**Cable lever hoist, 1,000 lb: product brief**

**Who it is for**
- Farmers, fencers, line crews and recovery users who lift or pull a load where there is no power.
- They want one hand-worked hoist that winds wire rope on a drum and can be carried in one hand.

**What it must do**
- Lift and hold 4.45 kN (1,000 lb) on its rope, over at least 6.5 m.
- Need no more than 550 N at the middle of the grip, at any point of the lift.
- Lift where the lever has only 50° of free swing.
- Lower a load under control, no more than 20 mm a stroke.
- Let the unloaded rope be pulled out by hand, without pumping.
- Work hanging upright or lying level, and turn freely on its anchor.
- Take slings and shackles up to 16 mm thick at both ends, and keep them from slipping out.

**Limits**
- Mass with rope: 4 kg at most.
- Hook to hook, fully wound in: 420 mm at most.
- Used outdoors in rain and mud; the owner must be able to clean it.
- Not for lifting people.

**Safety**
- Every hoist is proof tested at 125% of rated load without lasting damage.
- An overload must give a visible warning before anything in the load line breaks, at every height.

**Business**
- 3,000 a year.
- Factory cost: 65 US dollars at most.

**Who makes it**
- A mid-sized lifting-gear maker with machining, sheet and tube work, welding, presses and assembly. Outside suppliers cover castings in all common metals, forgings, plastics, rubber, sintered parts, springs, heat treatment, coatings and catalogue hardware.

The designer's answer:

**What the load asks of the hand**

The hard case is a full drum, where the rope pulls at its largest radius. The lever's length, the drum's width and the rope's thickness all meet there. I take 4 mm galvanised 7x19 rope, which breaks at about 12.5 kN.

A second fall through a hook block would halve the rope pull. At 6.5 m of lift it also needs 13 m of rope, a sheave block and twice the strokes. One line meets the hand pull before friction without these, so I keep one line.

**A narrow, deep drum**

The barrel is 26 mm across and the rope groove 28.3 mm wide. Seven layers, each rising about 3.7 mm, put the outer rope at 13 + 2 + 6 × 3.7 = 37.2 mm radius. The torque is 4,450 × 37.2 = 165.5 N m. With the middle of the grip 351 mm from the axis, the hand pulls 472 N. A 300 mm lever would need 552 N and miss the target.

A groove twice as wide would need four layers and only about 330 N. But the rope would then reach the fixed guide at up to 16° sideways, against 8° now, and the frame would grow by 28 mm. The narrow drum wins.

The plain flange thickens toward the barrel. A stainless shield round the drum keeps slack turns in the groove.

**Two pawls in place of a brake**

A friction brake lowers smoothly. To hold 165.5 N m on two faces at 30 mm mean radius and 0.3 friction, it needs 9.2 kN of clamping, plus discs and a screw that must stay clean. The brief allows lowering in steps, and the cost aim favours fewer pieces, so two pawls take turns on one ratchet.

- **Lifting:** the drive pawl on the lever pushes a tooth. The holding pawl on the frame drops in behind each tooth and carries the load on the return stroke.
- **Lowering:** a reverse lever, thrown past centre, makes its hairpin spring hold the drive pawl out. Near the bottom of the swing an ear on that pawl catches a finger of the frame spring. The finger pushes the drive pawl in and urges the holding pawl out. The holding pawl lets go only when the drive pawl has taken the load. The handle is eased up one tooth.
- **Free rope:** with no load and the drive pawl out, a trigger on the holding pawl frees the drum.

Both pawls are sprung, so they don't rely on gravity when the hoist lies level.

**Sixteen teeth, cast with the drum**

A stroke always gains a tooth if the lever swings two pitches. Sixteen teeth need 45°; twelve would need 60° and fail the brief. One tooth lowers the load 37.2 × 0.393 = 14.6 mm.

The pawl force is 165,540 / 42.4 = 3.9 kN. It bears on about 4.4 × 7 mm of tooth, so 125 MPa. Heat-treated A356 aluminium yields at about 190 MPa, so it stands that, and 156 MPa at the proof load. So the teeth are cast with the drum and no separate steel wheel is needed. Their half-degree draft loads one edge first; denting and wear are to be tested over repeated full lifts. The tooth faces are radial. The thrust lines pass 5.6 mm and 11 mm inside the pivots of the holding and drive pawls, so load draws both pawls in.

**A lever that bends first**

The handle is a 19 × 2 mm tube in S355, flattened at one end to sit on a cast U-frame. The round tube starts 125 mm from the axis. There the stress is 472 × 226 / 412 = 259 MPa, so the tube begins to bend at 137% of rated load on the full drum. The flat is nearer its limit: across the drive shaft's hole, 70 mm from the axis, it sees 472 × 281 / 477 = 278 MPa and starts to yield at its edges at about 128%. Both are well below the rope's strength. But if the layers don't nest, the outer rope runs at 39 mm and the flat yields at about 122%, below the proof load. It must be made stronger round that hole.

**Frame and hang**

The frame is one aluminium casting with two 6 mm cheeks joined by bridges. One piece keeps the shaft bores in line, and aluminium serves the 4 kg limit. The top hook stands 30.5 mm behind the drum axis, close above the rope. Over the axis it would let the loaded hoist tip about 10°. Its M12 shank swivels in the top bridge, held by a low castle nut below.

The near arm of the U-frame runs inside the frame and the far arm outside, where two lugs stop it after 129° of swing.

**The rope's ends**

The drum end has a swaged ball of 9.6 mm. It enters a 10 mm hole, its shank slides along a 6 mm slot, and the ball drops back into a cup. To leave, it must rise about 8 mm; the far cheek allows little more than 1 mm. It therefore stays in even with slack rope. With less than one turn left on the barrel the terminal is much weaker. So the rope's last 0.24 m is painted red, which is over two turns of 94 mm, and the rating plate must forbid any load while red is off the drum; its wording isn't in the model yet. That ends the working travel at 7.44 m. The same red end covers two turns of 112 mm on a 31 mm barrel. The lower end has a thimble and sleeve, with the eye hook captive on the thimble. The rope guide's 11 mm eye passes the ball but not the sleeve.

**Making 3,000 a year**

- **Frame, U-frame, drum:** gravity die cast in A356, heat treated to T6, then machined. This asks for draft, fillets and a core for the frame's window and the drum's groove.
- **Pawls and reverse lever:** investment cast, since their hubs, ears and thinned tails would be slow to mill. The pawls are 42CrMo4, hardened.
- **Hooks:** drop forged in 42CrMo4, with a flat parting plane.
- **Shafts:** turned from 42CrMo4 bar. **Handle:** cut from tube, pressed flat at one end, pierced and plated.
- **Guide, shield, rating plate:** laser cut, which needs no press tool.
- **Latches:** one pattern for both hooks, 6,000 a year, which pays for a progressive die.
- **Springs:** CNC formed. **Grip:** injection moulded in TPE.

Rope, terminal, thimble, sleeve, bushes, pins, clips, screws and nuts are bought.

**Order of assembly**

1. Press the bushes into the frame and fit the rating plate.
2. Fit the latches to the hooks, then the top hook with its nut and pin.
3. Set the spring anchor with its spring, then the holding pawl.
4. Lead the made-up rope's ball through the guide and frame into the drum. Set drum and shield in place, then push in the holding shaft and clip it.
5. Bolt on the guide.
6. Build up the U-frame with drive pawl, spring, reverse lever and shaft. Set it on the frame and pin the drum shaft.
7. Wind the rope under light tension, fit the handle and proof test.

**Check against the brief**

- **Load, 4.45 kN:** missed on the rope, whose factor of 2.8 is too low for release. Teeth and handle carry the load by the sums above; to be confirmed by the proof test. Frame, shafts and top hook still need their sums.
- **Lift, 6.5 m:** met. The rope is 7.92 m long, and over a metre is still on the drum at 6.5 m.
- **Hand pull, 550 N:** not shown yet. It is 472 N before friction, which would have to add a sixth to miss it, or 494 N and a ninth if the layers don't nest. If loose winding starts an eighth layer, 518 N, which leaves little for friction. Friction is to be measured on a full drum.
- **Swing, 50°:** met, about 45°.
- **Lowering, 20 mm:** the step is met, 14.6 mm, or 16 mm on an eighth layer. Control is missed: a handle dropped while lowering can trip the holding pawl. The hand-over between pawls is to be tested.
- **Free rope, working level:** provided for; to be tested.
- **Turning on the anchor:** all round when slack; under load it turns on a plain washer, to be tested.
- **16 mm slings:** the size is met, 20 mm at the top hook and 23 mm at the lower, past the open latches. Sprung latches shut behind them; their hold on a slack sling is to be tested.
- **Mass, 4 kg:** met, 3.3 kg.
- **Hook to hook, 420 mm:** met, about 365 mm.
- **Rain and mud:** most steel is plated, but the springs are bare and the pins and clips only blackened; these must be coated or stainless. The frame is open for rinsing. Running and cleaning are to be tested.
- **Not for lifting people:** the rating plate must say so.
- **Proof at 125%:** to be tested on every hoist, once the handle's flat is stronger. It starts to yield at about 128%, so the margin is thin, and friction, layers that don't nest or an eighth layer would use it up. Friction of a tenth would bend the tube too, so flat and tube must both be sized with the measured friction.
- **Overload warning at every height:** missed on the first rope layer. There the handle bends only at about 15 kN, above the rope's 12.5 kN. On the second layer it bends at about 12 kN, too close to rely on; how soon the bend shows on the layers above is to be tested. A handle weak enough for the first layer couldn't take the proof load on a full drum. The eye hook feels the load at every height, so it must give the warning: unbent at the 5.6 kN proof load, but visibly open, and still holding, well before anything in the load line breaks, cast teeth and frame included. Its section and temper are to be worked out and pull-tested.
- **Cost, 65 US dollars:** not costed; this must be done before release. Cast-in teeth, no brake and a shared latch serve it.

There are weak spots, and I can't accept them all. The rope's factor is 2.8, below the 4 usual on chain lever hoists, and a barrel of 6.5 rope diameters wears it. The rope must be 4.8 mm, which breaks at about 18.7 kN, a factor of 4.2. It needs a 31 mm barrel, to bend no harder, and a wider drum; ball terminal and seat, the guide's eye, thimble, sleeve, frame, handle, hand pull, mass and the rope's angle at the guide are to be worked out again. The outer layer ends only 1.5 to 3.3 mm under the flanges; an eighth would rely on the shield. The wider drum must keep loose turns below them too. Side thrust on the flanges needs a full lift at rated load on first samples. With two turns left on the drum, terminal and seat must outlast the rope, which is to be pull-tested. The sleeve against the guide is no stop to pull against. When lowering, the handle must stay in the hand: dropped, it can trip the holding pawl. An interlock must keep that pawl in under load until the drive pawl is home, and let it catch the next tooth if the handle is let go; it is to be worked out and tested at rated load.

The checks above and the model that follows have none of these changes yet. All of them hold up its release.

design.py (build123d, millimetres) builds the pieces and their assembly, and ends with product, the parts list, where each made piece names the folder of its shop programs. Its other words: bodies: what moves as one, the first standing still; joins: how the copies of a body hold; joints: a tree, each at 0 in the pose drawn; flexible: thin and springy; stops: copies that meet at the end of a range; couples: gears, screws, belts and cables; followers: pushed along until they touch; springs: their two ends; cables: drawn only; order: each copy with the way it comes from, and how far; show: about six seconds of the product at work; stands: false if it is held, hung or bolted down; mounted: what a wall, door or bench holds; set: formed after fitting; bends: pressed aside as the other moves; in_place: wound, tied or threaded where it sits; carries: the load of its use; yearly: how many are made in a year; spec: the ratings, loads, sizes and flows of such a product; aside: pushed off its place meanwhile. Part 1 of 2:

FILE: design.py
"""Cable lever hoist, 1,000 lb on a single line.

The head is drawn about the drum's axis: x toward the handle, y along the shafts, z toward the top hook.
Outlines are lists of corners (x, z, radius). Angles in outlines count from +x toward +z.
"""
from math import asin, atan, cos, degrees, hypot, pi, radians, sin, tan

from build123d import *


def polar(radius, angle):
    return radius * cos(radians(angle)), radius * sin(radians(angle))


AXIS_HEIGHT, LEAN = 395, 5
HANDLE_AT, HANDLE_TOP, HANDLE_BOTTOM = -27.5, 76, -53
HOOK_TURN = 47
DRAFT, PLAY, SHAFT_BEVEL = 1, 0.5, 0.8
END_PLAY = 0.25  # at each thrust face; together they take up the castings' scatter
RATED, HAND_PULL, LIFT = 4450, 480, 7440  # newtons on the rope and at the grip; mm, with over two turns left on the barrel

# Frame
FRAME_OUT, FRAME_IN = 31, 25  # the cheeks' faces, each side of the middle
FRAME_TOP, FRAME_FOOT = 70, -110.5
LIP, FLOOR, ROOF = 46.5, -96, 56  # the window
FRAME_SIDE = [(-47.5, 76, 0), (-56.5, -12, 60), (-28, -95, 40), (-25.5, -117, 0), (2.5, -117, 0), (33, -61, 30),
              (18, -20, 60), (16, 5, 40), (-1.5, 44, 10), (-1.5, 55, 3), (-16, 76, 0)]
FRAME_FRONT = [(0, FRAME_FOOT, 0), (-FRAME_OUT, FRAME_FOOT + 0.6, 14), (-FRAME_OUT, 54, 10), (-15, FRAME_TOP - 0.3, 10), (0, FRAME_TOP, 0)]
WINDOW = [(FRAME_IN, FLOOR, 8), (FRAME_IN, LIP, 4)]
NUT_POCKET, NUT_POCKET_X = [(FRAME_IN, 30, 0), (FRAME_IN, 44, 4), (15, ROOF, 4)], -16
RELIEF_SIZE, RELIEF_DEPTH, RELIEF_R = 12, 0.5, 2  # in the window's far top corner, where the ratchet's tips pass
FACET_AT, FACET_NORMAL = (-3, -FRAME_OUT, 48), (0.4, -0.6, 0.7)
PANELS = [[(-38, 42, 5), (-42.5, 8, 5), (-11, 8, 4), (-23, 42, 6)], [(-42, -9, 5), (-27, -58.5, 5), (6, -58.5, 4), (-11, -9, 4)]]
PANEL_DEPTH, BOSS_D, BOSS_H, EDGE_R = 1.2, 24, 0.8, 1.5
LUG_SIZE, LUG_H, LUG_AT = (11, 11), 7, 42  # handle stops on the far cheek
HOOK_X, HOOK_HOLE = -30.5, 12.5
BOLT_X, BOLT_HOLE, BOLT_SEAT_D, BOLT_SEAT = -10, 10.5, 18, FRAME_FOOT - 2
BUSH_D, BUSH_L = 14, 6  # ISO 3547 bush, sold oversize for this H7 seat
PLATE_AT, PLATE_TURN, PLATE_SIZE, PLATE_T = (-24, -33.5), 16, (17, 46), 0.5
TACK_D, TACK_HOLE, TACK_L, TACK_PITCH = 2.3, 2.2, 4.8, 39  # type U drive screw No. 2; its flutes, 2.5 across, are left off

# Rope guide
GUIDE_T = 5  # its shoulders lie between the window's corners, so that it can't turn on its bolt
GUIDE_EDGE = [(3, 9.5, 2), (-12, 9.5, 4), (-19, 16.8, 3), (-28, 16.8, 3), (-33, 13, 4), (-61, 13, 3)]
GUIDE_EYE_X, GUIDE_EYE_D, ROPE_X = -39, 11, -41.5  # the eye passes the rope's ball but not its sleeve
GUIDE_FLARE, GUIDE_ROUND = 4, 1  # the eye's radii toward the drum and toward the hook

# Drum
TEETH, TIP_R, ROOT_R, TOOTH_LAND = 16, 45, 39.5, 3
PITCH = 360 / TEETH
RATCHET_Y = 16, 24
FLANGE_R, FLANGE_Y = 42.5, -18.2  # a rim of the same radius keeps the rope out of the teeth
BARREL_R, GROOVE_Y, FLANGE_ROOT_Y, FLANGE_KNEE_R = 13, (-13.8, 14.5), -9.3, 31  # the plain flange thickens toward the barrel
HUB_R, HUB_Y = 10, (-19 + END_PLAY, FRAME_IN - END_PLAY)
DRUM_BORE, DRUM_SHAFT_D, DRUM_SHAFT_Y, DRUM_PIN = 12, 11.95, (-34.5, 43.5), 4
BALL_D, BALL_SHANK = 9.6, 5.6  # MS20664C5 terminal, as swaged
KEYHOLE_D, KEYHOLE_SLOT, KEYHOLE_Y, BALL_AT, BALL_ENTRY = 10, 6, 19.75, 16.5, 29  # only the shank passes the slot; the ball lies in a cup, and the far cheek locks it in
ROPE_D, LAYERS, TURNS = 4, 7, 7  # 7.7 m, with one or two turns less in the first layers; even unnested they end 1.5 under the flanges
LAYER_RISE = 3.7  # a layer nests for part of each turn and crosses for the rest
COIL_R = BARREL_R + ROPE_D / 2 + (LAYERS - 1) * LAYER_RISE  # the outer layer's middle
SHIELD_R, SHIELD_T, SHIELD_Y = FLANGE_R + 0.3, 0.6, (-15.5, 15)
SHIELD_START, SHIELD_BAND, TAIL_Y, CURL_R, CURL = 150, 225, 2.2, 4.6, 270

# U-frame and handle, x along the handle
ARM_HALF, ARM_T, NEAR_ARM_Y, FAR_ARM_Y = 17.5, 5.5, PLAY - FRAME_IN, FRAME_OUT + END_PLAY
YOKE_END, YOKE_WALL, YOKE_ROUND, ARM_BOSS_R = 102, 8, 1, 15
NEAR_ARM = [(0, -12, 0), (20, -12, 10), (33, -ARM_HALF, 10), (110, -ARM_HALF, 0), (110, ARM_HALF, 0), (70, ARM_HALF, 3), (58, 11.5, 3), (0, 11.5, 0)]
SEAT_Y = FAR_ARM_Y + ARM_T
DRIVE_AT, STUD_AT, STUD_D, STUD_L = 70, 44, 6, 20
TUBE_D, TUBE_WALL = 19, 2  # the overload guard: it starts to bend at 137% of the rated load on the full drum, later as the coil shrinks
HANDLE_X, FLAT_END, HANDLE_HOLES = (-18, 399), 102, [(0, 12.3), (STUD_AT, 7), (DRIVE_AT, 10.4)]
HANDLE_Y, WAVE_T = SEAT_Y + TUBE_WALL, 0.5
GRIP_D, GRIP_L, GRIP_END, GRIP_BORE, GRIP_VENT = 24.5, 102, 3, 18.2, 4
RIBS, RIB_PITCH, RIB_FIRST, RIB_GAP, RIB_DEPTH, GRIP_STRIP = 21, 3.4, 8, 1.7, 0.8, 5

# Pawls
PAWL_BORE, PAWL_SHAFT_D, PAWL_HUB_R, PAWL_BOSS_R = 10, 9.9, 8.5, 7
PAWL_Y = RATCHET_Y[0] + 1, RATCHET_Y[1]  # clear of the drum's rim
HOLD_R, HOLD_ANGLE, HOLD_LIFT, DRIVE_LIFT = 71, -87.5, 7.5, 17
HOLD_AT = polar(HOLD_R, HOLD_ANGLE)
HOLD_NOSE, DRIVE_NOSE = -6 * PITCH, -3 * PITCH - HANDLE_AT
HOLD_PAWL = [(*polar(ROOT_R + 0.15, HOLD_NOSE), 0.5), (*polar(47, HOLD_NOSE), 1), (-26, -49, 20), (-3, -82.5, 9), (13, -79.5, 15), (30.5, -73, 1.2),
             (30, -69.5, 1.2), (15, -72, 4), (9.5, -61, 7), (-3.5, -61.5, 6), (-19, -43.5, 10)]
HOLD_HUB_R, HOLD_HUB_Y, HOLD_BODY_Y, HOLD_SHAFT_Y = (9, 7.5), 4, (12.5, 21.5), (-31.3, 31.3)
NOSE_L, TRIGGER_X = 10, 22  # the frame spring lies behind the body; the trigger is thinner, to clear the drive spring
CLIP_D, CLIP_T, CLIP_GROOVE = 12.2, 0.7, (9, 0.75)  # crescent ring for a 10 mm shaft
CLIP_Y = -FRAME_IN + 0.2, HOLD_HUB_Y - 1
DRIVE_PAWL = [(*polar(ROOT_R + 0.15, DRIVE_NOSE), 0.5), (*polar(46, DRIVE_NOSE), 1), (50, -19.5, 20), (67, -11, 8), (79, -14, 8), (89.3, -21, 2),
              (91, -10, 3), (81, -3, 6), (79, 10.5, 8), (64, 10, 9), (55, -3, 20), (45, -15, 10)]
EAR_AT, EAR_D, EAR_H = polar(47.5, -24), 4, 4.5  # passes inside the frame spring's finger when lifting, and catches it when the pawl is held out
DRIVE_SHAFT_Y = NEAR_ARM_Y - 0.5, DRUM_SHAFT_Y[1]
ROLL_D, ROLL_WALL = 14, 1.8

# Reverse lever, about its shaft: a rocker, whose upper tab is pressed to lower and whose heel is pressed to lift
REVERSE = [(8, 30, 2), (-14, 2.5, 10), (-5, -12, 9), (10, -10, 8), (24.4, -24, 2.5), (24.1, -6, 3), (13, 3, 5)]
REVERSE_Y, REVERSE_HUB_Y, REVERSE_PIN, REVERSE_THROW = (2, 9), -4, 3, 43

# Springs: rows are ("FEED", length), ("TURN", angle) and ("BEND", angle, radius, pitch)
COIL_LEAD = 6  # degrees over which a coil eases into its pitch
ANCHOR_AT, ANCHOR_HEAD, ANCHOR_NECK, ANCHOR_TAIL, ANCHOR_Y = (19, -64), 10, 5.8, 4, (11, 13.2)
ANCHOR_HOLE, FRAME_WIRE, FRAME_WIRE_HOLE = ANCHOR_TAIL + 0.1, 1.6, 2
FINGER_L, FINGER_AT, EYE_R = 20, 73, 4  # the finger is the free leg of the coil on the anchor; the other leg loops round to the pawl
FRAME_SPRING = [("FEED", FINGER_L), ("BEND", 6 * 360 + 28, EYE_R, FRAME_WIRE + 0.01), ("FEED", 15), ("BEND", 45, 10, 0), ("FEED", 27), ("BEND", 115, 11, 0),
                ("FEED", 20.1), ("TURN", -90), ("BEND", 90, 2 * FRAME_WIRE, 0), ("FEED", 6)]
TOGGLE_WIRE, TOGGLE_REACH, TOGGLE_COIL_R, TOGGLE_HOLE = 1.2, 12, 4, 1.5  # one hairpin serves both lifting and lowering
TOGGLE_ON_LEVER, TOGGLE_ON_PAWL = polar(12, -10), polar(21, -35)
LATCH_WIRE, LATCH_COIL_R, LATCH_WRAP, LATCH_LEG, LATCH_BRIDGE = 0.8, 3.4, 5 * 360 + 160, 16, 8

# Hooks: rows are (outer x, z, inner x, z, thickness), from the neck to the tip
TOP_HOOK = [(-5.7, 6, 5.7, 6, 11), (-6.5, 12.5, 6.5, 14, 12), (-11, 18.5, 4, 22.5, 12.5), (-21, 26, -4, 31, 14.5), (-28.5, 38.5, -11, 40, 15.5),
            (-29.5, 54, -12, 49, 16), (-21, 68, -8, 56, 16), (-3, 75, -1, 58.5, 15.5), (15, 72, 5.5, 57, 14), (26, 59, 12, 52.5, 11.5),
            (30, 44, 19.5, 41.5, 8.5), (35, 32.5, 28, 30, 6), (35.5, 29.5, 30.5, 27.5, 4.5), (34.5, 28, 32.5, 27, 2)]
EYE_HOOK = [(-9, 14.5, 9, 14.5, 7.5), (-9, 21, 10, 22, 11), (-12, 27.5, 7.5, 32, 13), (-23.5, 34.5, -2, 41, 14.5), (-32.5, 47.5, -9.5, 51, 16),
            (-35, 63, -12.5, 60.5, 16.5), (-26, 83, -8.5, 70, 16.5), (-2, 94, 1, 74, 15.5), (21, 86.5, 11, 70, 13.5),
            (32, 69, 18, 60, 11), (35, 56, 25, 49.5, 8.5), (37.5, 46.5, 30.5, 43, 6), (38, 43.5, 33, 41, 4.5), (37, 41.5, 35, 40.5, 2)]
COLLAR_D, COLLAR_Z, SHANK_D, SHANK_END, THREAD_L, NUT_PIN = 16, (4.5, 10), 12, -28.5, 14, 3
SHANK_PITCH, WASHER_T, CASTLE_H, CASTLE_HEX = 1.75, 2.5, 10, 6  # a low nut, so that a slack hook lands on its collar, clear of the shield
RING_R, RING_WIRE = 15.5, 9.5
TOP_LATCH, EYE_LATCH = (10.5, 11.5, 82.5), (14, 20, 78.5)  # pivot x, z and the angle when shut
LATCH_LUG_R, LATCH_LUG_W, LUG_HOLE, LATCH_PIN, LATCH_OPEN = 3.8, 3, 3.3, 3, (53, 56)
LATCH_L, LATCH_W, LATCH_T, LATCH_BACK, LATCH_EAR, LATCH_RIM, LATCH_HOLE = 31, 16, 0.8, 5, 4.2, 4, 3.1

# Rope eye, about the thimble's bend
EYE_BEND_R, THIMBLE_T, THIMBLE_LEG, SLEEVE_Z, SLEEVE_SIZE = 8.5, 1.2, 26, (34, 51), (9.5, 13.5)
LEG_Y, ROPE_FALL = ROPE_D / 2 + 0.05, 142

UP = (Align.CENTER, Align.CENTER, Align.MIN)


def side(y):
    """A sketch plane across the shafts at y; it extrudes toward -y."""
    return Plane.XZ.offset(-y)


def outline(corners):
    with BuildSketch(mode=Mode.PRIVATE) as sketch:
        with BuildLine():
            FilletPolyline([c[:2] for c in corners], radius=[c[2] for c in corners], close=True)
        make_face()
    return sketch.sketch


def both_sides(half):
    return half + [(-a, b, r) for a, b, r in reversed(half)]


def rod(d, y0, y1, at=(0, 0), mode=Mode.ADD):
    """A cylinder along y, added to or cut from the part in hand."""
    with Locations((at[0], y0, at[1])):
        Cylinder(d / 2, y1 - y0, rotation=(-90, 0, 0), align=UP, mode=mode)


def wire_path(rows, start, heading, toward):
    """The centre line of a bent wire, in lines and arcs; a bend with a pitch is a coil."""
    at, heading, toward, edges = Vector(start), Vector(heading), Vector(toward), []
    for word, amount, *bend in rows:
        if word == "TURN":
            toward = toward.rotate(Axis((0, 0, 0), heading), amount)
        elif word == "FEED":
            edges.append(Edge.make_line(at, at := at + heading * amount))
        else:
            (radius, pitch), axis, begin = bend, Axis((0, 0, 0), heading.cross(toward)), at
            lead, arcs = (COIL_LEAD, 2 * int(amount // 90 + 1)) if pitch else (0, int(amount // 91) + 1)
            angles = [lead + (amount - 2 * lead) * k / arcs for k in range(arcs + 1)]
            for angle in angles + [amount] if pitch else angles[1:]:
                rise = pitch * amount / 360 * min((angle - lead / 2) / (amount - lead), 1)
                edges.append(Edge.make_tangent_arc(at, heading, begin + (toward - toward.rotate(axis, angle)) * radius + axis.direction * rise))
                at, heading = edges[-1] @ 1, edges[-1] % 1
            toward = axis.direction.cross(heading).normalized()
    return Wire(edges)


def bent_wire(d, rows, start, heading, toward):
    with BuildPart() as wire:
        with BuildSketch(Plane(start, z_dir=heading)):
            Circle(d / 2)
        sweep(path=wire_path(rows, start, heading, toward))
    return wire.part


def way(angle):
    return Vector(cos(radians(angle)), 0, sin(radians(angle)))


# Each spring as (wire, rows, start, heading, toward)
FINGER_TIP = Vector(ANCHOR_AT[0], ANCHOR_Y[1] + FRAME_WIRE / 2 + 0.1, ANCHOR_AT[1]) + way(FINGER_AT - 90) * EYE_R + way(FINGER_AT) * FINGER_L
FRAME_SPRING_WIRE = FRAME_WIRE, FRAME_SPRING, FINGER_TIP, -way(FINGER_AT), way(FINGER_AT + 90)
FRAME_SPRING_TIP = wire_path(*FRAME_SPRING_WIRE[1:]) @ 1


def toggle_wire():
    """A hairpin that pushes its two ends apart, one in the reverse lever and one in the drive pawl; its coil swings away from the yoke's wall."""
    dx, dz = (a - b for a, b in zip(TOGGLE_ON_PAWL, TOGGLE_ON_LEVER))
    spread = degrees(asin(hypot(dx, dz) / 2 / hypot(TOGGLE_REACH, TOGGLE_COIL_R)) - atan(TOGGLE_COIL_R / TOGGLE_REACH))
    knee, leg, end = ("BEND", 90, 2 * TOGGLE_WIRE, 0), ("FEED", TOGGLE_REACH - 2 * TOGGLE_WIRE), 5.5
    rows = [("FEED", end), knee, leg, ("TURN", -90), ("BEND", 3.5 * 360 - 2 * spread, TOGGLE_COIL_R, -1.25), leg, ("TURN", -90), knee, ("FEED", end)]
    start = Vector(TOGGLE_ON_LEVER[0], REVERSE_Y[1] - end - 0.5, TOGGLE_ON_LEVER[1])
    return TOGGLE_WIRE, rows, start, Vector(0, 1, 0), way(degrees(atan(dz / dx)) - 90 + spread)


def latch_wire():
    """A double torsion spring: two legs on the latch's back, the bridge on the hook's neck."""
    pitch, inner, knee, lean = LATCH_WIRE + 0.01, LATCH_LUG_W / 2 + 0.6, 2 * LATCH_WIRE, 1.5
    right, left = (("BEND", LATCH_WRAP, LATCH_COIL_R, hand * pitch) for hand in (1, -1))
    bridge = [("FEED", LATCH_BRIDGE), ("TURN", 90), ("BEND", 90, knee, 0), ("FEED", 2 * (inner - knee)), ("BEND", 90, knee, 0), ("FEED", LATCH_BRIDGE), ("TURN", -90)]
    start = way(-90 - lean) * LATCH_COIL_R + way(-lean) * LATCH_LEG + Vector(0, -inner - pitch * LATCH_WRAP / 360, 0)
    return LATCH_WIRE, [("FEED", LATCH_LEG), right, *bridge, left, ("FEED", LATCH_LEG)], start, -way(-lean), way(90 - lean)


def tack_places():
    return [(PLATE_AT[0] + k * polar(TACK_PITCH / 2, 90 + PLATE_TURN)[0], PLATE_AT[1] + k * polar(TACK_PITCH / 2, 90 + PLATE_TURN)[1]) for k in (1, -1)]


def frame_window(reach):
    """The room between the cheeks, with the pocket for the hook's nut and the relief for the ratchet."""
    with BuildPart() as room:
        with BuildSketch(Plane.YZ):
            add(outline(both_sides(WINDOW)))
            with Locations((FRAME_IN, LIP + RELIEF_DEPTH)):
                RectangleRounded(RELIEF_SIZE, RELIEF_SIZE, RELIEF_R, align=Align.MAX)
        extrude(amount=reach, both=True)
        with BuildSketch(Plane.YZ.offset(NUT_POCKET_X)):
            add(outline(both_sides(NUT_POCKET)))
        extrude(amount=-reach - NUT_POCKET_X)
    return room.part


def frame_block(stock=0.0):
    """The frame's outside, as the die forms it."""
    with BuildPart() as block:
        with BuildSketch(Plane.XZ):
            add(outline(FRAME_SIDE))
        extrude(amount=FRAME_OUT + 1, taper=DRAFT)
        with BuildSketch(Plane.YZ):
            add(outline(FRAME_FRONT))
        extrude(amount=80, both=True, mode=Mode.INTERSECT)
        fillet(block.faces().sort_by(Axis.Y)[0].edges().filter_by(Axis.X, reverse=True), EDGE_R)
        split(bisect_by=Plane(FACET_AT, z_dir=FACET_NORMAL), keep=Keep.BOTTOM)
        with BuildSketch(side(-FRAME_OUT)):
            for panel in PANELS:
                add(outline(panel))
        extrude(amount=-PANEL_DEPTH, taper=20, mode=Mode.SUBTRACT)
        mirror(about=Plane.XZ)
        with Locations((0, -FRAME_OUT, 0)):
            Cone(BOSS_D / 2, BOSS_D / 2 - 0.3, BOSS_H, rotation=(90, 0, 0), align=UP)
        with Locations((BOLT_X, 0, BOLT_SEAT - stock)):
            Cylinder(BOLT_SEAT_D / 2, 6, align=UP)
        with BuildSketch(side(FRAME_IN + 1)):
            for angle, hand in ((HANDLE_TOP, 1), (HANDLE_BOTTOM, -1)):
                with Locations(Rot(0, 0, angle) * Pos(LUG_AT, hand * (ARM_HALF + LUG_SIZE[1] / 2 - 0.05))):
                    RectangleRounded(*LUG_SIZE, 1.5)
        extrude(amount=-(FRAME_OUT - FRAME_IN - 1 + LUG_H), taper=DRAFT)
    return block.part


def make_frame():
    with BuildPart() as frame:
        add(frame_block())
        add(frame_window(70), mode=Mode.SUBTRACT)
        rod(BUSH_D, -40, 40, mode=Mode.SUBTRACT)
        rod(PAWL_BORE, -40, 40, HOLD_AT, Mode.SUBTRACT)
        rod(ANCHOR_HOLE, 0, 40, ANCHOR_AT, Mode.SUBTRACT)
        for place in tack_places():
            rod(TACK_HOLE, -40, 0, place, Mode.SUBTRACT)
        with Locations((HOOK_X, 0, FRAME_TOP)):
            Cylinder(HOOK_HOLE / 2, 40, mode=Mode.SUBTRACT)
        with Locations((BOLT_X, 0, BOLT_SEAT)):
            Cylinder(BOLT_HOLE / 2, 40, mode=Mode.SUBTRACT)
    return frame.part


def make_rating_plate():
    with BuildPart() as plate:
        with BuildSketch():
            RectangleRounded(*PLATE_SIZE, 3)
            with GridLocations(0, TACK_PITCH, 1, 2):
                Circle(TACK_D / 2 + 0.3, mode=Mode.SUBTRACT)
        extrude(amount=PLATE_T)
    return plate.part


def make_rope_guide(rounded=True):
    with BuildPart() as guide:
        with BuildSketch():
            add(outline(GUIDE_EDGE + [(x, -y, r) for x, y, r in reversed(GUIDE_EDGE)]))
            with Locations((BOLT_X, 0)):
                Circle(BOLT_HOLE / 2, mode=Mode.SUBTRACT)
        extrude(amount=GUIDE_T)
        with BuildSketch(Plane.XZ.shift_origin((GUIDE_EYE_X, 0, 0))):
            r = GUIDE_EYE_D / 2
            Rectangle(r + GUIDE_FLARE * rounded, GUIDE_T, align=Align.MIN)
            add(outline([(r, 0, GUIDE_ROUND * rounded), (3 * r, 0, 0), (3 * r, GUIDE_T, 0), (r, GUIDE_T, (GUIDE_FLARE - 0.01) * rounded)]), mode=Mode.SUBTRACT)
        revolve(axis=Axis((GUIDE_EYE_X, 0, 0), (0, 0, 1)), mode=Mode.SUBTRACT)
    return guide.part

def make_spring_anchor(peened=True):
    """A shouldered rivet: its head stops the trigger, its neck carries the frame spring's coil."""
    with BuildPart() as anchor:
        for d, z0, z1 in ((ANCHOR_HEAD, *ANCHOR_Y), (ANCHOR_NECK, ANCHOR_Y[1], FRAME_IN), (ANCHOR_TAIL, FRAME_IN, FRAME_OUT),
                          (1.5 * ANCHOR_TAIL, FRAME_OUT, FRAME_OUT + 1.2) if peened else (ANCHOR_TAIL, FRAME_OUT, FRAME_OUT + 2.7)):
            with Locations((0, 0, z0)):
                Cylinder(d / 2, z1 - z0, align=UP)
    return anchor.part

def drum_casting(stock=0.0):
    with BuildPart() as drum:
        with BuildSketch(side(RATCHET_Y[0])):
            add(outline([(*polar(r, -k * PITCH - a), fillet_r) for k in range(TEETH)
                         for r, a, fillet_r in ((ROOT_R, 0, 0.4), (TIP_R, 0, 0.4), (TIP_R, TOOTH_LAND, 2))]))
        extrude(amount=RATCHET_Y[0] - RATCHET_Y[1], taper=DRAFT / 2)
        with BuildSketch(Plane.XY):
            face, (near, far) = FLANGE_Y - stock, GROOVE_Y
            add(outline([(0, HUB_Y[0] - stock, 0), (HUB_R, HUB_Y[0] - stock, 0), (HUB_R + 2, face, 0), (FLANGE_R + stock, face, 0),
                         (FLANGE_R + 1.1 * stock, near, 0), (FLANGE_KNEE_R, near, 10), (BARREL_R, FLANGE_ROOT_Y, 1.5), (BARREL_R, far, 1.5),
                         (FLANGE_R, far, 0), (FLANGE_R, RATCHET_Y[0], 0), (ROOT_R - 1, RATCHET_Y[0], 0), (ROOT_R - 1, RATCHET_Y[1], 0),
                         (HUB_R, RATCHET_Y[1], 0), (HUB_R, HUB_Y[1] + stock, 0), (0, HUB_Y[1] + stock, 0)]))
        revolve(axis=Axis.Y)
    return drum.part


def make_drum():
    with BuildPart() as drum:
        add(drum_casting())
        rod(DRUM_BORE, -30, 30, mode=Mode.SUBTRACT)
        Cylinder(DRUM_PIN / 2, 3 * BARREL_R, rotation=(0, 90, 0), mode=Mode.SUBTRACT)
        rod(KEYHOLE_D, 0, 30, (0, BALL_ENTRY), Mode.SUBTRACT)
        with BuildSketch(side(GROOVE_Y[1] - 2)):
            SlotCenterPoint((0, (BALL_AT + BALL_ENTRY) / 2), (0, BALL_AT), KEYHOLE_SLOT)
        extrude(amount=-15, mode=Mode.SUBTRACT)
        rod(KEYHOLE_D, KEYHOLE_Y, 30, (0, BALL_AT), Mode.SUBTRACT)
        with Locations((0, KEYHOLE_Y, BALL_AT)):
            Sphere(KEYHOLE_D / 2, arc_size2=0, rotation=(-90, 0, 0), align=None, mode=Mode.SUBTRACT)
    return drum.part


def shaft(d, ends, pin=None, grooves=()):
    """A chamfered shaft along z, with a cross hole (size, place) or clip grooves."""
    with BuildPart() as bar:
        with Locations((0, 0, ends[0])):
            Cylinder(d / 2, ends[1] - ends[0], align=UP)
        chamfer(bar.edges().filter_by(GeomType.CIRCLE), SHAFT_BEVEL)
        if pin:
            with Locations((0, 0, pin[1])):
                Cylinder(pin[0] / 2, 2 * d, rotation=(0, 90, 0), mode=Mode.SUBTRACT)
        for z in grooves:
            with BuildSketch(Plane.XY.offset(z)):
                Circle(d)
                Circle(CLIP_GROOVE[0] / 2, mode=Mode.SUBTRACT)
            extrude(amount=CLIP_GROOVE[1], mode=Mode.SUBTRACT)
    return bar.part


def make_drum_shaft():
    return shaft(DRUM_SHAFT_D, DRUM_SHAFT_Y, pin=(DRUM_PIN, 0))


def make_holding_shaft():
    return shaft(PAWL_SHAFT_D, HOLD_SHAFT_Y, grooves=CLIP_Y)


REVERSE_PIN_Y = (REVERSE_HUB_Y + REVERSE_Y[0]) / 2


def make_drive_shaft():
    return shaft(PAWL_SHAFT_D, DRIVE_SHAFT_Y, pin=(REVERSE_PIN, REVERSE_PIN_Y))


def tube(outer, bore, length):
    with BuildPart() as ring:
        Cylinder(outer / 2, length, align=UP)
        Cylinder(bore / 2, length, align=UP, mode=Mode.SUBTRACT)
    return ring.part


ROLL_Y = NEAR_ARM_Y + ARM_T + 0.2, REVERSE_HUB_Y


def make_support_roll():
    return tube(ROLL_D, ROLL_D - 2 * ROLL_WALL, ROLL_Y[1] - ROLL_Y[0])


SHIELD_WRAP = SHIELD_START - HOLD_ANGLE
SHIELD_TAIL = HOLD_R - SHIELD_R - SHIELD_T - CURL_R


def make_rope_shield():
    """A band round the drum; its narrow tail turns down and curls round the holding pawl's shaft."""
    band_r, curl_r = SHIELD_R + SHIELD_T / 2, CURL_R + SHIELD_T / 2
    band = [("BEND", SHIELD_BAND, band_r, 0)]
    tail = [("BEND", SHIELD_WRAP, band_r, 0), ("TURN", 180), ("BEND", 90, curl_r, 0), ("FEED", SHIELD_TAIL), ("BEND", CURL, curl_r, 0)]
    start, heading = way(SHIELD_START) * band_r, way(SHIELD_START - 90)
    with BuildPart() as shield:
        for rows, y0, y1 in ((band, TAIL_Y, SHIELD_Y[1]), (tail, SHIELD_Y[0], TAIL_Y)):
            with BuildSketch(Plane(start + Vector(0, (y0 + y1) / 2, 0), x_dir=(0, 1, 0), z_dir=heading)):
                Rectangle(y1 - y0, SHIELD_T)
            sweep(path=wire_path(rows, start, heading, -way(SHIELD_START)))
    return shield.part


def u_frame_casting(stock=0.0):
    near, inner = NEAR_ARM_Y + ARM_T, YOKE_END - YOKE_WALL
    with BuildPart() as yoke:
        with BuildSketch():
            add(outline([(-25, NEAR_ARM_Y, 0), (YOKE_END, NEAR_ARM_Y, 4), (YOKE_END, SEAT_Y + 0.4 + stock, 1), (-25, SEAT_Y + 0.4 + stock, 0),
                         (-25, FAR_ARM_Y, 0), (inner, FAR_ARM_Y, 3), (inner, near, 3), (-25, near, 0)]))
        extrude(amount=ARM_HALF + 1, both=True, taper=DRAFT)
        with BuildPart(mode=Mode.INTERSECT):
            with BuildSketch(side(0)):
                add(outline(NEAR_ARM))
                Circle(ARM_BOSS_R)
            extrude(amount=40)
            with BuildSketch(side(0)):
                SlotCenterPoint((55, 0), (0, 0), 2 * ARM_HALF)
            extrude(amount=-40)
        fillet(yoke.edges().filter_by(Axis.Y).filter_by_position(Axis.X, YOKE_END - 1, YOKE_END - 0.1), YOKE_ROUND)
    return yoke.part


def make_u_frame():
    with BuildPart() as yoke:
        add(u_frame_casting())
        split(bisect_by=side(SEAT_Y), keep=Keep.TOP)  # the handle's seat is milled flat
        rod(DRUM_BORE, -40, 40, mode=Mode.SUBTRACT)
        rod(PAWL_BORE, -40, 40, (DRIVE_AT, 0), Mode.SUBTRACT)
        rod(STUD_D, 0, 40, (STUD_AT, 0), Mode.SUBTRACT)
    return yoke.part


def make_holding_pawl(drilled=True):
    near, far = HOLD_BODY_Y
    with BuildPart() as pawl:
        with BuildSketch(side(far)):
            add(outline(HOLD_PAWL))
        extrude(amount=far - near)
        rod(2 * TIP_R, 0, PAWL_Y[0], mode=Mode.SUBTRACT)
        with Locations((TRIGGER_X, PAWL_Y[0], HOLD_AT[1])):
            Box(20, 20, 20, align=(Align.MIN, Align.MAX, Align.CENTER), mode=Mode.SUBTRACT)
        with BuildSketch(side(PAWL_Y[1])):
            add(outline(HOLD_PAWL))
            with Locations(polar(TIP_R, HOLD_NOSE)):
                Circle(NOSE_L, mode=Mode.INTERSECT)
        extrude(amount=PAWL_Y[1] - far)
        with Locations((HOLD_AT[0], near, HOLD_AT[1])):
            Cone(*HOLD_HUB_R, near - HOLD_HUB_Y, rotation=(90, 0, 0), align=UP)
        rod(2 * PAWL_BOSS_R, far, FRAME_IN - END_PLAY, HOLD_AT)
        if drilled:
            rod(PAWL_BORE, 0, 30, HOLD_AT, Mode.SUBTRACT)
            rod(FRAME_WIRE_HOLE, 0, 30, (FRAME_SPRING_TIP.X, FRAME_SPRING_TIP.Z), Mode.SUBTRACT)
    return pawl.part


def make_drive_pawl(drilled=True):
    with BuildPart() as pawl:
        with BuildSketch(side(PAWL_Y[1])):
            add(outline(DRIVE_PAWL))
        extrude(amount=PAWL_Y[1] - PAWL_Y[0])
        rod(2 * PAWL_HUB_R, PAWL_Y[1], FAR_ARM_Y - END_PLAY, (DRIVE_AT, 0))
        rod(EAR_D, PAWL_Y[0] - EAR_H, PAWL_Y[0], EAR_AT)
        if drilled:
            rod(PAWL_BORE, 0, 40, (DRIVE_AT, 0), Mode.SUBTRACT)
            rod(TOGGLE_HOLE, 0, 40, (DRIVE_AT + TOGGLE_ON_PAWL[0], TOGGLE_ON_PAWL[1]), Mode.SUBTRACT)
    return pawl.part


def make_reverse_lever(drilled=True):
    with BuildPart() as lever:
        with BuildSketch(side(REVERSE_Y[1])):
            add(outline(REVERSE))
        extrude(amount=REVERSE_Y[1] - REVERSE_Y[0])
        rod(2 * PAWL_HUB_R, REVERSE_HUB_Y, REVERSE_Y[0])
        rod(2 * PAWL_BOSS_R, REVERSE_Y[1], PAWL_Y[0] - 0.1)
        if drilled:
            rod(PAWL_BORE, -10, 20, mode=Mode.SUBTRACT)
            rod(TOGGLE_HOLE, -10, 20, TOGGLE_ON_LEVER, Mode.SUBTRACT)
            with Locations((0, REVERSE_PIN_Y, 0)):
                Cylinder(REVERSE_PIN / 2, 30, mode=Mode.SUBTRACT)
    return lever.part


def make_frame_spring():
    return bent_wire(*FRAME_SPRING_WIRE)


def make_drive_spring():
    return bent_wire(*toggle_wire())


def make_latch_spring():
    return bent_wire(*latch_wire())


def make_handle():
    flat_w, round_at = pi * (TUBE_D - TUBE_WALL) / 2 + TUBE_WALL, FLAT_END + 1.2 * TUBE_D
    with BuildPart() as handle:
        with BuildSketch(Plane.YZ.offset(HANDLE_X[0])):
            SlotOverall(flat_w, 2 * TUBE_WALL, rotation=90)
        extrude(amount=FLAT_END - HANDLE_X[0])
        for mode, wall in ((Mode.ADD, 0), (Mode.SUBTRACT, TUBE_WALL)):
            with BuildSketch(Plane.YZ.offset(FLAT_END)):
                SlotOverall(flat_w - 2 * wall, max(2 * (TUBE_WALL - wall), 0.1), rotation=90)
            with BuildSketch(Plane.YZ.offset(round_at)):
                SlotOverall(TUBE_D - 2 * wall + 0.02, TUBE_D - 2 * wall, rotation=90)
            loft(mode=mode)
            with BuildSketch(Plane.YZ.offset(round_at)):
                Circle(TUBE_D / 2 - wall)
            extrude(amount=HANDLE_X[1] - round_at, mode=mode)
        for x, d in HANDLE_HOLES:
            rod(d, -5, 5, (x, 0), Mode.SUBTRACT)
    return handle.part


def make_grip(bored=True):
    """Along z from its mouth; a plain strip runs across the ribs on each side."""
    r = GRIP_D / 2
    groove = ((r, 0, 0.6), (r - RIB_DEPTH, 0.5, 0), (r - RIB_DEPTH, RIB_GAP - 0.5, 0), (r, RIB_GAP, 0.6))
    with BuildPart() as grip:
        with BuildSketch(Plane.XZ):
            ribs = [(x, RIB_FIRST + k * RIB_PITCH + z, round_r) for k in range(RIBS) for x, z, round_r in groove]
            add(outline([(0, 0, 0), (r, 0, 1), *ribs, (r, GRIP_L, 5), (0, GRIP_L, 0)]))
        revolve(axis=Axis.Z)
        with BuildSketch(Plane.XY.offset(RIB_FIRST - 1)):
            Circle(r - 0.15)
            Rectangle(2 * GRIP_D, GRIP_STRIP, mode=Mode.INTERSECT)
        extrude(amount=RIBS * RIB_PITCH)
        if bored:
            Cylinder(GRIP_BORE / 2, GRIP_L - GRIP_END, align=UP, mode=Mode.SUBTRACT)
            Cylinder(GRIP_VENT / 2, GRIP_L, align=UP, mode=Mode.SUBTRACT)
    return grip.part


def hook_body(rows, latch):
    """The curved body, lofted through oval sections, and the lug that carries the latch."""
    with BuildPart() as hook:
        for x0, z0, x1, z1, thickness in rows:
            across = Vector(x1 - x0, 0, z1 - z0)
            with BuildSketch(Plane(((x0 + x1) / 2, 0, (z0 + z1) / 2), x_dir=across, z_dir=across.cross(Vector(0, 1, 0)))):
                Ellipse(across.length / 2, thickness / 2)
        loft()
        with BuildSketch(Plane.XZ):
            SlotCenterPoint((latch[0] - 4, latch[1]), latch[:2], 2 * LATCH_LUG_R)
        extrude(amount=LATCH_LUG_W / 2, both=True, taper=5)
    return hook.part


NUT_Z = ROOF - FRAME_TOP - WASHER_T  # the top hook's origin is on the frame's top
NUT_PIN_Z = NUT_Z - (CASTLE_H + CASTLE_HEX) / 2


def top_hook_forging(stock=0.0):
    with BuildPart() as hook:
        add(hook_body(TOP_HOOK, TOP_LATCH))
        with BuildSketch(Plane.XZ):
            r, (under, over) = SHANK_D / 2 + stock, COLLAR_Z
            add(outline([(0, SHANK_END - 2 * stock, 0), (r - 1, SHANK_END - stock, 0), (r, SHANK_END + 1 - stock, 0), (r, under - stock, 0),
                         (COLLAR_D / 2, under, 0), (COLLAR_D / 2, under + 2, 2), (5, over, 0), (0, over, 0)]))
        revolve(axis=Axis.Z)
    return hook.part


def make_top_hook():
    with BuildPart() as hook:
        add(top_hook_forging())
        rod(LUG_HOLE, -3, 3, TOP_LATCH, Mode.SUBTRACT)
        rod(NUT_PIN, -10, 10, (0, NUT_PIN_Z), Mode.SUBTRACT)
    return hook.part


def make_eye_hook(drilled=True):
    with BuildPart() as hook:
        add(hook_body(EYE_HOOK, EYE_LATCH))
        Torus(RING_R, RING_WIRE / 2, rotation=(90, 0, 0))
        if drilled:
            rod(LUG_HOLE, -3, 3, EYE_LATCH, Mode.SUBTRACT)
    return hook.part


LATCH_SIDE = [(0, -LATCH_BACK, 0), (LATCH_L, -LATCH_BACK, 0), (LATCH_L, LATCH_RIM - LATCH_BACK, 1), (7, LATCH_RIM - LATCH_BACK, 3),
              (3, LATCH_EAR, 3.5), (-LATCH_EAR, LATCH_EAR, 4), (-LATCH_EAR, 1 - LATCH_EAR, 3), (0, 1 - LATCH_EAR, 0)]


def make_latch():
    with BuildPart() as latch:
        with BuildSketch(Plane.YZ):
            for mode, inset in ((Mode.ADD, 0), (Mode.SUBTRACT, LATCH_T)):
                add(outline(both_sides([(LATCH_W / 2 - inset, inset - LATCH_BACK, 2 * LATCH_T - inset), (LATCH_W / 2 - inset, 10, 0)])), mode=mode)
        extrude(amount=40, both=True)
        with BuildSketch(Plane.XZ):
            add(outline(LATCH_SIDE))
            Circle(LATCH_HOLE / 2, mode=Mode.SUBTRACT)
        extrude(amount=LATCH_W, both=True, mode=Mode.INTERSECT)
    return latch.part


# Bought pieces


def make_wire_rope():
    """The rope wound on the drum, with the end that runs into the ball terminal."""
    with BuildPart() as rope:
        with BuildSketch(Plane.XY):
            first, (near, far) = BARREL_R + ROPE_D / 2, GROOVE_Y
            Polygon((first, FLANGE_ROOT_Y), (FLANGE_KNEE_R + 2, near), (COIL_R, near), (COIL_R, far), (first, far), align=None)
            for r, y, turns in ((first, FLANGE_ROOT_Y, TURNS - 2), (COIL_R, near, TURNS)):
                with Locations((r, (y + far) / 2)), GridLocations(0, ROPE_D + 0.03, 1, turns):
                    Circle(ROPE_D / 2)
        revolve(axis=Axis.Y)
        rod(ROPE_D, 0, RATCHET_Y[1] - 0.5, (0, BALL_AT))
    return rope.part


BALL_Y = KEYHOLE_Y - ((KEYHOLE_D**2 - KEYHOLE_SLOT**2) ** 0.5 - (BALL_D**2 - KEYHOLE_SLOT**2) ** 0.5) / 2


def make_ball_terminal():
    with BuildPart() as ball:
        Sphere(BALL_D / 2)
        Cylinder(BALL_SHANK / 2, BALL_Y - GROOVE_Y[1], rotation=(180, 0, 0), align=UP)
        Cylinder(ROPE_D / 2, 20, mode=Mode.SUBTRACT)
    return ball.part


EYE_SPLAY = degrees(asin(EYE_BEND_R / hypot(LEG_Y, SLEEVE_Z[0] - 2)) - atan(LEG_Y / (SLEEVE_Z[0] - 2)))


def make_rope_eye():
    """The rope's lower end: down through the sleeve, round the thimble and back."""
    leg = (LEG_Y**2 + (SLEEVE_Z[0] - 2) ** 2 - EYE_BEND_R**2) ** 0.5 - 10 * tan(radians(EYE_SPLAY / 2))
    straight = SLEEVE_Z[1] - SLEEVE_Z[0] + 2 - 10 * tan(radians(EYE_SPLAY / 2))
    rows = [("FEED", straight), ("BEND", EYE_SPLAY, 10, 0), ("FEED", leg), ("TURN", 180), ("BEND", 180 + 2 * EYE_SPLAY, EYE_BEND_R, 0),
            ("TURN", 180), ("FEED", leg), ("BEND", EYE_SPLAY, 10, 0), ("FEED", straight)]
    return bent_wire(ROPE_D, rows, (0, LEG_Y, SLEEVE_Z[1]), (0, 0, -1), (0, 1, 0))


def make_thimble():
    out, heading = Vector(0, *polar(1, EYE_SPLAY)), Vector(0, *polar(1, EYE_SPLAY - 90))
    start = out * EYE_BEND_R - heading * THIMBLE_LEG
    rows = [("FEED", THIMBLE_LEG), ("BEND", 180 + 2 * EYE_SPLAY, EYE_BEND_R, 0), ("FEED", THIMBLE_LEG)]
    with BuildPart() as thimble:
        with BuildSketch(Plane(start, x_dir=out, z_dir=heading)):
            Circle(ROPE_D / 2 + THIMBLE_T)
            Circle(ROPE_D / 2, mode=Mode.SUBTRACT)
            with Locations((0.6, 0)):
                Rectangle(10, 10, align=(Align.MIN, Align.CENTER), mode=Mode.SUBTRACT)
        sweep(path=wire_path(rows, start, heading, -out))
    return thimble.part


def make_sleeve():
    with BuildPart() as sleeve:
        with BuildSketch(Plane.XY.offset(SLEEVE_Z[0])):
            SlotOverall(SLEEVE_SIZE[1], SLEEVE_SIZE[0], rotation=90)
        extrude(amount=SLEEVE_Z[1] - SLEEVE_Z[0])
        chamfer(sleeve.edges().filter_by(Plane.XY), 0.8)
        with GridLocations(0, 2 * LEG_Y, 1, 2):
            Cylinder(ROPE_D / 2, 3 * SLEEVE_Z[1], mode=Mode.SUBTRACT)
    return sleeve.part


def hexagon(flats, height):
    with BuildPart() as head:
        with BuildSketch():
            RegularPolygon(flats / 2, 6, major_radius=False)
        extrude(amount=height)
        with BuildSketch(Plane.XZ):
            r, c = flats / 2, flats / 8
            Polygon((0, 0), (r, 0), (r + c, 0.8 * c), (r + c, height - 0.8 * c), (r, height), (0, height), align=None)
        revolve(axis=Axis.Z, mode=Mode.INTERSECT)
    return head.part


def make_guide_bolt():
    with BuildPart() as bolt:
        add(hexagon(16, 6.4))
        Cylinder(5, 35, rotation=(180, 0, 0), align=UP)
    return bolt.part


def make_guide_nut():
    with BuildPart() as nut:
        add(hexagon(16, 8.4))
        with Locations((0, 0, 8.4)):
            Cone(7.5, 6.4, 3, align=UP)
        Cylinder(5, 30, mode=Mode.SUBTRACT)
    return nut.part


def make_castle_nut():
    with BuildPart() as nut:
        add(hexagon(18, CASTLE_HEX))
        Cylinder(8, CASTLE_H, align=UP)
        Cylinder(SHANK_D / 2, 40, mode=Mode.SUBTRACT)
        with Locations((0, 0, CASTLE_HEX)), PolarLocations(0, 3, angular_range=180):
            Box(3.5, 30, 10, align=UP, mode=Mode.SUBTRACT)
    return nut.part

def make_wing_nut():
    with BuildPart() as nut:
        Cone(6, 4.8, 7.8, align=UP)
        with BuildSketch(Plane.XZ):
            add(outline(both_sides([(5, 2, 0), (15, 13.8, 1.5), (10.2, 15.6, 1.5), (4, 7, 0)])))
        extrude(amount=1.2, both=True)
        Cylinder(STUD_D / 2, 40, mode=Mode.SUBTRACT)
    return nut.part


def make_clip():
    with BuildPart() as clip:
        add(tube(CLIP_D, CLIP_GROOVE[0], CLIP_T))
        with Locations((CLIP_D / 2, 0)):
            Box(CLIP_D, 0.88 * CLIP_GROOVE[0], 4, mode=Mode.SUBTRACT)
    return clip.part

def rivet(d, length, head_d, head_h, heads):
    """The shank runs from z = 0 down; a domed head stands on one end or both."""
    with BuildPart() as pin:
        with BuildSketch(Plane.XZ):
            with BuildLine():
                Polyline((head_d / 2, 0), (0, 0), (0, head_h))
                TangentArc((0, head_h), (head_d / 2, 0), tangent=(1, 0))
            make_face()
        revolve(axis=Axis.Z)
        if heads == 2:
            mirror(about=Plane.XY.offset(-length / 2))
        Cylinder(d / 2, length, rotation=(180, 0, 0), align=UP)
    return pin.part


def roll_pin(d, length):
    return Pos(0, 0, -length / 2) * tube(d, 0.6 * d, length)


# Places
HEAD = Pos(0, 0, AXIS_HEIGHT) * Rot(0, LEAN, 0)
LEVER = HEAD * Rot(0, -HANDLE_AT, 0)
SWITCH = LEVER * Pos(DRIVE_AT, 0, 0)
SWIVEL = HEAD * Pos(HOOK_X, 0, FRAME_TOP) * Rot(0, 0, HOOK_TURN)
ALONG_Y = Rot(-90, 0, 0)


def at(place, *point):
    return [round(v, 3) for v in (place * Pos(*point)).position]


def toward(place, *vector):
    return [round(a - b, 4) for a, b in zip((place * Pos(*vector)).position, place.position)]


def on_side(place, point, y):
    return place * Pos(point[0], y, point[1]) * ALONG_Y


ROPE_EXIT = at(HEAD, ROPE_X, 0, FLOOR)
EYE = Pos(*ROPE_EXIT) * Rot(0, 0, HOOK_TURN) * Pos(0, LEG_Y, -ROPE_FALL - SLEEVE_Z[1])
LOAD_HOOK = EYE * Pos(0, 0, ROPE_D / 2 + THIMBLE_T - EYE_BEND_R - RING_R + RING_WIRE / 2) * Rot(180, 0, 0)
GATES = [hook * Pos(x, 0, z) * Rot(0, -angle, 0) for hook, (x, z, angle) in ((SWIVEL, TOP_LATCH), (LOAD_HOOK, EYE_LATCH))]

if __name__ == "__main__":
    bushing, clip, latch, latch_spring = tube(BUSH_D, DRUM_BORE, BUSH_L), make_clip(), make_latch(), make_latch_spring()
    tack, latch_rivet = rivet(TACK_D, TACK_L, 4.2, 1.3, 1), rivet(LATCH_PIN, LATCH_W, 5.2, 1.8, 2)
    panel_y = PANEL_DEPTH - FRAME_OUT
    assembly = Compound(children=[
        HEAD * make_frame(),  # Frame-1
        *[on_side(HEAD, (0, 0), y) * bushing for y in (-FRAME_OUT, FRAME_IN)],  # Bushing
        HEAD * Pos(PLATE_AT[0], panel_y, PLATE_AT[1]) * Rot(90, 0, PLATE_TURN) * make_rating_plate(),  # Rating plate-1
        *[HEAD * Pos(x, panel_y - PLATE_T, z) * Rot(90, 0, 0) * tack for x, z in tack_places()],  # Drive rivet
        HEAD * Pos(0, 0, FLOOR) * make_rope_guide(),  # Rope guide-1
        HEAD * Pos(BOLT_X, 0, BOLT_SEAT) * Rot(180, 0, 20) * make_guide_bolt(),  # Guide bolt-1
        HEAD * Pos(BOLT_X, 0, FLOOR + GUIDE_T) * Rot(0, 0, 30) * make_guide_nut(),  # Guide nut-1
        SWIVEL * make_top_hook(),  # Top hook-1
        SWIVEL * Pos(0, 0, NUT_Z) * tube(24, 13, WASHER_T),  # Hook washer-1
        SWIVEL * Pos(0, 0, NUT_Z) * Rot(180, 0, 0) * make_castle_nut(),  # Hook nut-1
        SWIVEL * Pos(0, 0, NUT_PIN_Z) * ALONG_Y * roll_pin(NUT_PIN, 16),  # Nut pin-1
        HEAD * make_drum(),  # Drum-1
        HEAD * ALONG_Y * make_drum_shaft(),  # Drum shaft-1
        HEAD * Rot(0, 90, 0) * roll_pin(DRUM_PIN, 24),  # Drum pin-1
        HEAD * make_wire_rope(),  # Wire rope-1
        on_side(HEAD, (0, BALL_AT), BALL_Y) * make_ball_terminal(),  # Ball terminal-1
        HEAD * make_rope_shield(),  # Rope shield-1
        HEAD * make_holding_pawl(),  # Holding pawl-1
        on_side(HEAD, HOLD_AT, 0) * make_holding_shaft(),  # Holding shaft-1
        *[on_side(HEAD, HOLD_AT, y + 0.025) * Rot(0, 0, 180) * clip for y in CLIP_Y],  # Clip
        on_side(HEAD, ANCHOR_AT, 0) * make_spring_anchor(),  # Spring anchor-1
        HEAD * make_frame_spring(),  # Frame spring-1
        LEVER * make_u_frame(),  # U-frame-1
        LEVER * make_drive_pawl(),  # Drive pawl-1
        SWITCH * make_reverse_lever(),  # Reverse lever-1
        SWITCH * Rot(0, 90, 0) * ALONG_Y * make_drive_shaft(),  # Drive shaft-1
        SWITCH * Pos(0, REVERSE_PIN_Y, 0) * roll_pin(REVERSE_PIN, 16),  # Lever pin-1
        on_side(SWITCH, (0, 0), ROLL_Y[0]) * make_support_roll(),  # Support roll-1
        SWITCH * make_drive_spring(),  # Drive spring-1
        LEVER * Pos(0, HANDLE_Y, 0) * make_handle(),  # Handle-1
        on_side(LEVER, (STUD_AT, 0), FAR_ARM_Y) * Cylinder(STUD_D / 2, STUD_L, align=UP),  # Handle bolt-1
        on_side(LEVER, (STUD_AT, 0), HANDLE_Y + TUBE_WALL) * tube(12, 6.4, WAVE_T),  # Wave washer-1
        on_side(LEVER, (STUD_AT, 0), HANDLE_Y + TUBE_WALL + WAVE_T) * Rot(0, 0, 90) * make_wing_nut(),  # Wing nut-1
        LEVER * Pos(HANDLE_X[1] + GRIP_END - GRIP_L, HANDLE_Y, 0) * Rot(0, 90, 90) * make_grip(),  # Grip-1
        EYE * make_rope_eye(),  # Rope eye-1
        EYE * make_thimble(),  # Thimble-1
        EYE * make_sleeve(),  # Sleeve-1
        LOAD_HOOK * make_eye_hook(),  # Eye hook-1
        *[gate * latch for gate in GATES],  # Latch
        *[gate * latch_spring for gate in GATES],  # Latch spring
        *[on_side(gate, (0, 0), LATCH_W / 2) * latch_rivet for gate in GATES],  # Latch rivet
    ])


def made(folder, material, finish):
    return {"folder": folder, "material": material, "finish": finish}


def bought(name, finish="zinc steel", material="steel", **more):
    return {"bought": name, "finish": finish, "material": material, **more}


def hinge(name, on, moves, place, axis=(0, 1, 0), **more):
    return {"name": name, "type": "hinge", "on": on, "moves": moves, "at": at(place, 0, 0, 0), "axis": toward(place, *axis), **more}


def spring(copy, place, wire, first, second, start=0, end=1):
    path = wire_path(*wire[1:])
    return {"copy": copy, "from": [first, at(place, *path @ start)], "to": [second, at(place, *path @ end)]}


def put(copies, direction, travel):
    return {"put": copies.split(", "), "from": direction, "travel": travel}


NEAR, FAR, DOWN, TOP = [0, -1, 0], [0, 1, 0], [0, 0, -1], toward(HEAD, 0, 0, 1)
SWING = [HANDLE_AT - HANDLE_TOP, HANDLE_AT - HANDLE_BOTTOM]
product = {
    "name": "Cable lever hoist",
    "yearly": 3000,
    "pieces": {
        "Frame": made("frame", "aluminium A356", "aluminium"),
        "U-frame": made("u_frame", "aluminium A356", "aluminium"),
        "Drum": made("drum", "aluminium A356", "aluminium"),
        "Reverse lever": made("reverse_lever", "cast steel", "zinc steel"),
        "Holding pawl": made("holding_pawl", "alloy steel 42CrMo4", "zinc steel"),
        "Drive pawl": made("drive_pawl", "alloy steel 42CrMo4", "zinc steel"),
        "Top hook": {**made("top_hook", "alloy steel 42CrMo4", "#0d3f8f paint"),
                     "threads": [{"male": True, "d": SHANK_D, "pitch": SHANK_PITCH, "from": [0, 0, SHANK_END], "to": [0, 0, SHANK_END + THREAD_L]}]},
        "Eye hook": made("eye_hook", "alloy steel 42CrMo4", "#05529e paint"),
        "Latch": made("latch", "steel DC01", "zinc steel"),
        "Drum shaft": made("drum_shaft", "alloy steel 42CrMo4", "zinc steel"),
        "Holding shaft": made("holding_shaft", "alloy steel 42CrMo4", "zinc steel"),
        "Drive shaft": made("drive_shaft", "alloy steel 42CrMo4", "zinc steel"),
        "Spring anchor": {**made("spring_anchor", "cold-heading steel C10C", "zinc steel"), "set": True},
        "Support roll": made("support_roll", "mild steel S235", "zinc steel"),
        "Rope guide": made("rope_guide", "structural steel S355", "zinc steel"),
        "Rope shield": {**made("rope_shield", "stainless steel 304", "stainless steel"), "flexible": True},
        "Rating plate": made("rating_plate", "aluminium 5052-H32", "aluminium"),
        "Handle": made("handle", "structural steel S355", "chrome"),
        "Grip": made("grip", "TPE", "#0b3578 plastic"),
        "Frame spring": {**made("frame_spring", "spring steel", "steel"), "flexible": True},
        "Drive spring": {**made("drive_spring", "spring steel", "steel"), "flexible": True},
        "Latch spring": {**made("latch_spring", "spring steel", "steel"), "flexible": True},
        "Bushing": bought("steel-backed bronze and PTFE bush ISO 3547 12 x 14 x 6", "bronze"),
        "Drive rivet": bought("knurled round-head drive screw type U, No. 2 x 3/16 in"),
        "Guide bolt": {"bought": "ISO4017 M10x35"},
        "Guide nut": {"bought": "ISO7040 M10"},
        "Hook washer": {"bought": "ISO7089 M12"},
        "Hook nut": bought("low castle nut DIN 979 M12", threads=[{"male": False, "d": SHANK_D, "pitch": SHANK_PITCH, "from": [0, 0, 0], "to": [0, 0, CASTLE_H]}]),
        "Nut pin": bought("spring pin ISO 8752 3 x 16", "blackened steel", "spring steel"),
        "Lever pin": bought("spring pin ISO 8752 3 x 16", "blackened steel", "spring steel"),
        "Drum pin": bought("spring pin ISO 8752 4 x 24", "blackened steel", "spring steel"),
        "Clip": bought("crescent retaining ring (C-clip) for a 10 mm shaft, 12.2 x 9 x 0.7", "blackened steel", "spring steel"),
        "Handle bolt": {"bought": "STUD M6x20"},  # self-clinching; its head, sunk flush in the arm, is left off
        "Wave washer": {"bought": "DIN137 M6"},
        "Wing nut": {"bought": "DIN315 M6"},
        "Latch rivet": {"bought": f"RIVET {LATCH_PIN}x{LATCH_W}"},  # named by its grip; it is 3.5 longer before setting. Only its end is spun over, so the shank stays free in the lug
        "Wire rope": bought("galvanised wire rope 7x19, 4 mm x 7.92 m, painted red for 0.24 m from the ball", grams=525),  # one rope, drawn as coil, fall and eye
        "Rope eye": bought("galvanised wire rope 7x19, 4 mm, the end that forms the eye", grams=9),
        "Ball terminal": bought("ball-and-shank swage terminal MS20664C5 for 4 mm rope"),
        "Thimble": bought("wire rope thimble for 4 mm rope"),
        "Sleeve": bought("oval swage sleeve for 4 mm rope, zinc-plated copper", material="copper"),
    },
    "bodies": {
        "frame": ["Frame-1"],
        "top hook": ["Top hook-1", "Hook washer-1", "Hook nut-1", "Nut pin-1", "Latch spring-1"],
        "drum": ["Drum-1", "Drum shaft-1", "Drum pin-1", "Wire rope-1", "Ball terminal-1"],
        "lever": ["U-frame-1", "Handle-1", "Handle bolt-1", "Wave washer-1", "Wing nut-1", "Grip-1"],
        "reverse": ["Reverse lever-1", "Drive shaft-1", "Lever pin-1", "Support roll-1", "Drive spring-1"],
        "drive pawl": ["Drive pawl-1"],
        "holding pawl": ["Holding pawl-1"],
        "load": ["Eye hook-1", "Rope eye-1", "Thimble-1", "Sleeve-1", "Latch spring-2"],
        "top latch": ["Latch-1", "Latch rivet-1"],
        "load latch": ["Latch-2", "Latch rivet-2"],
    },
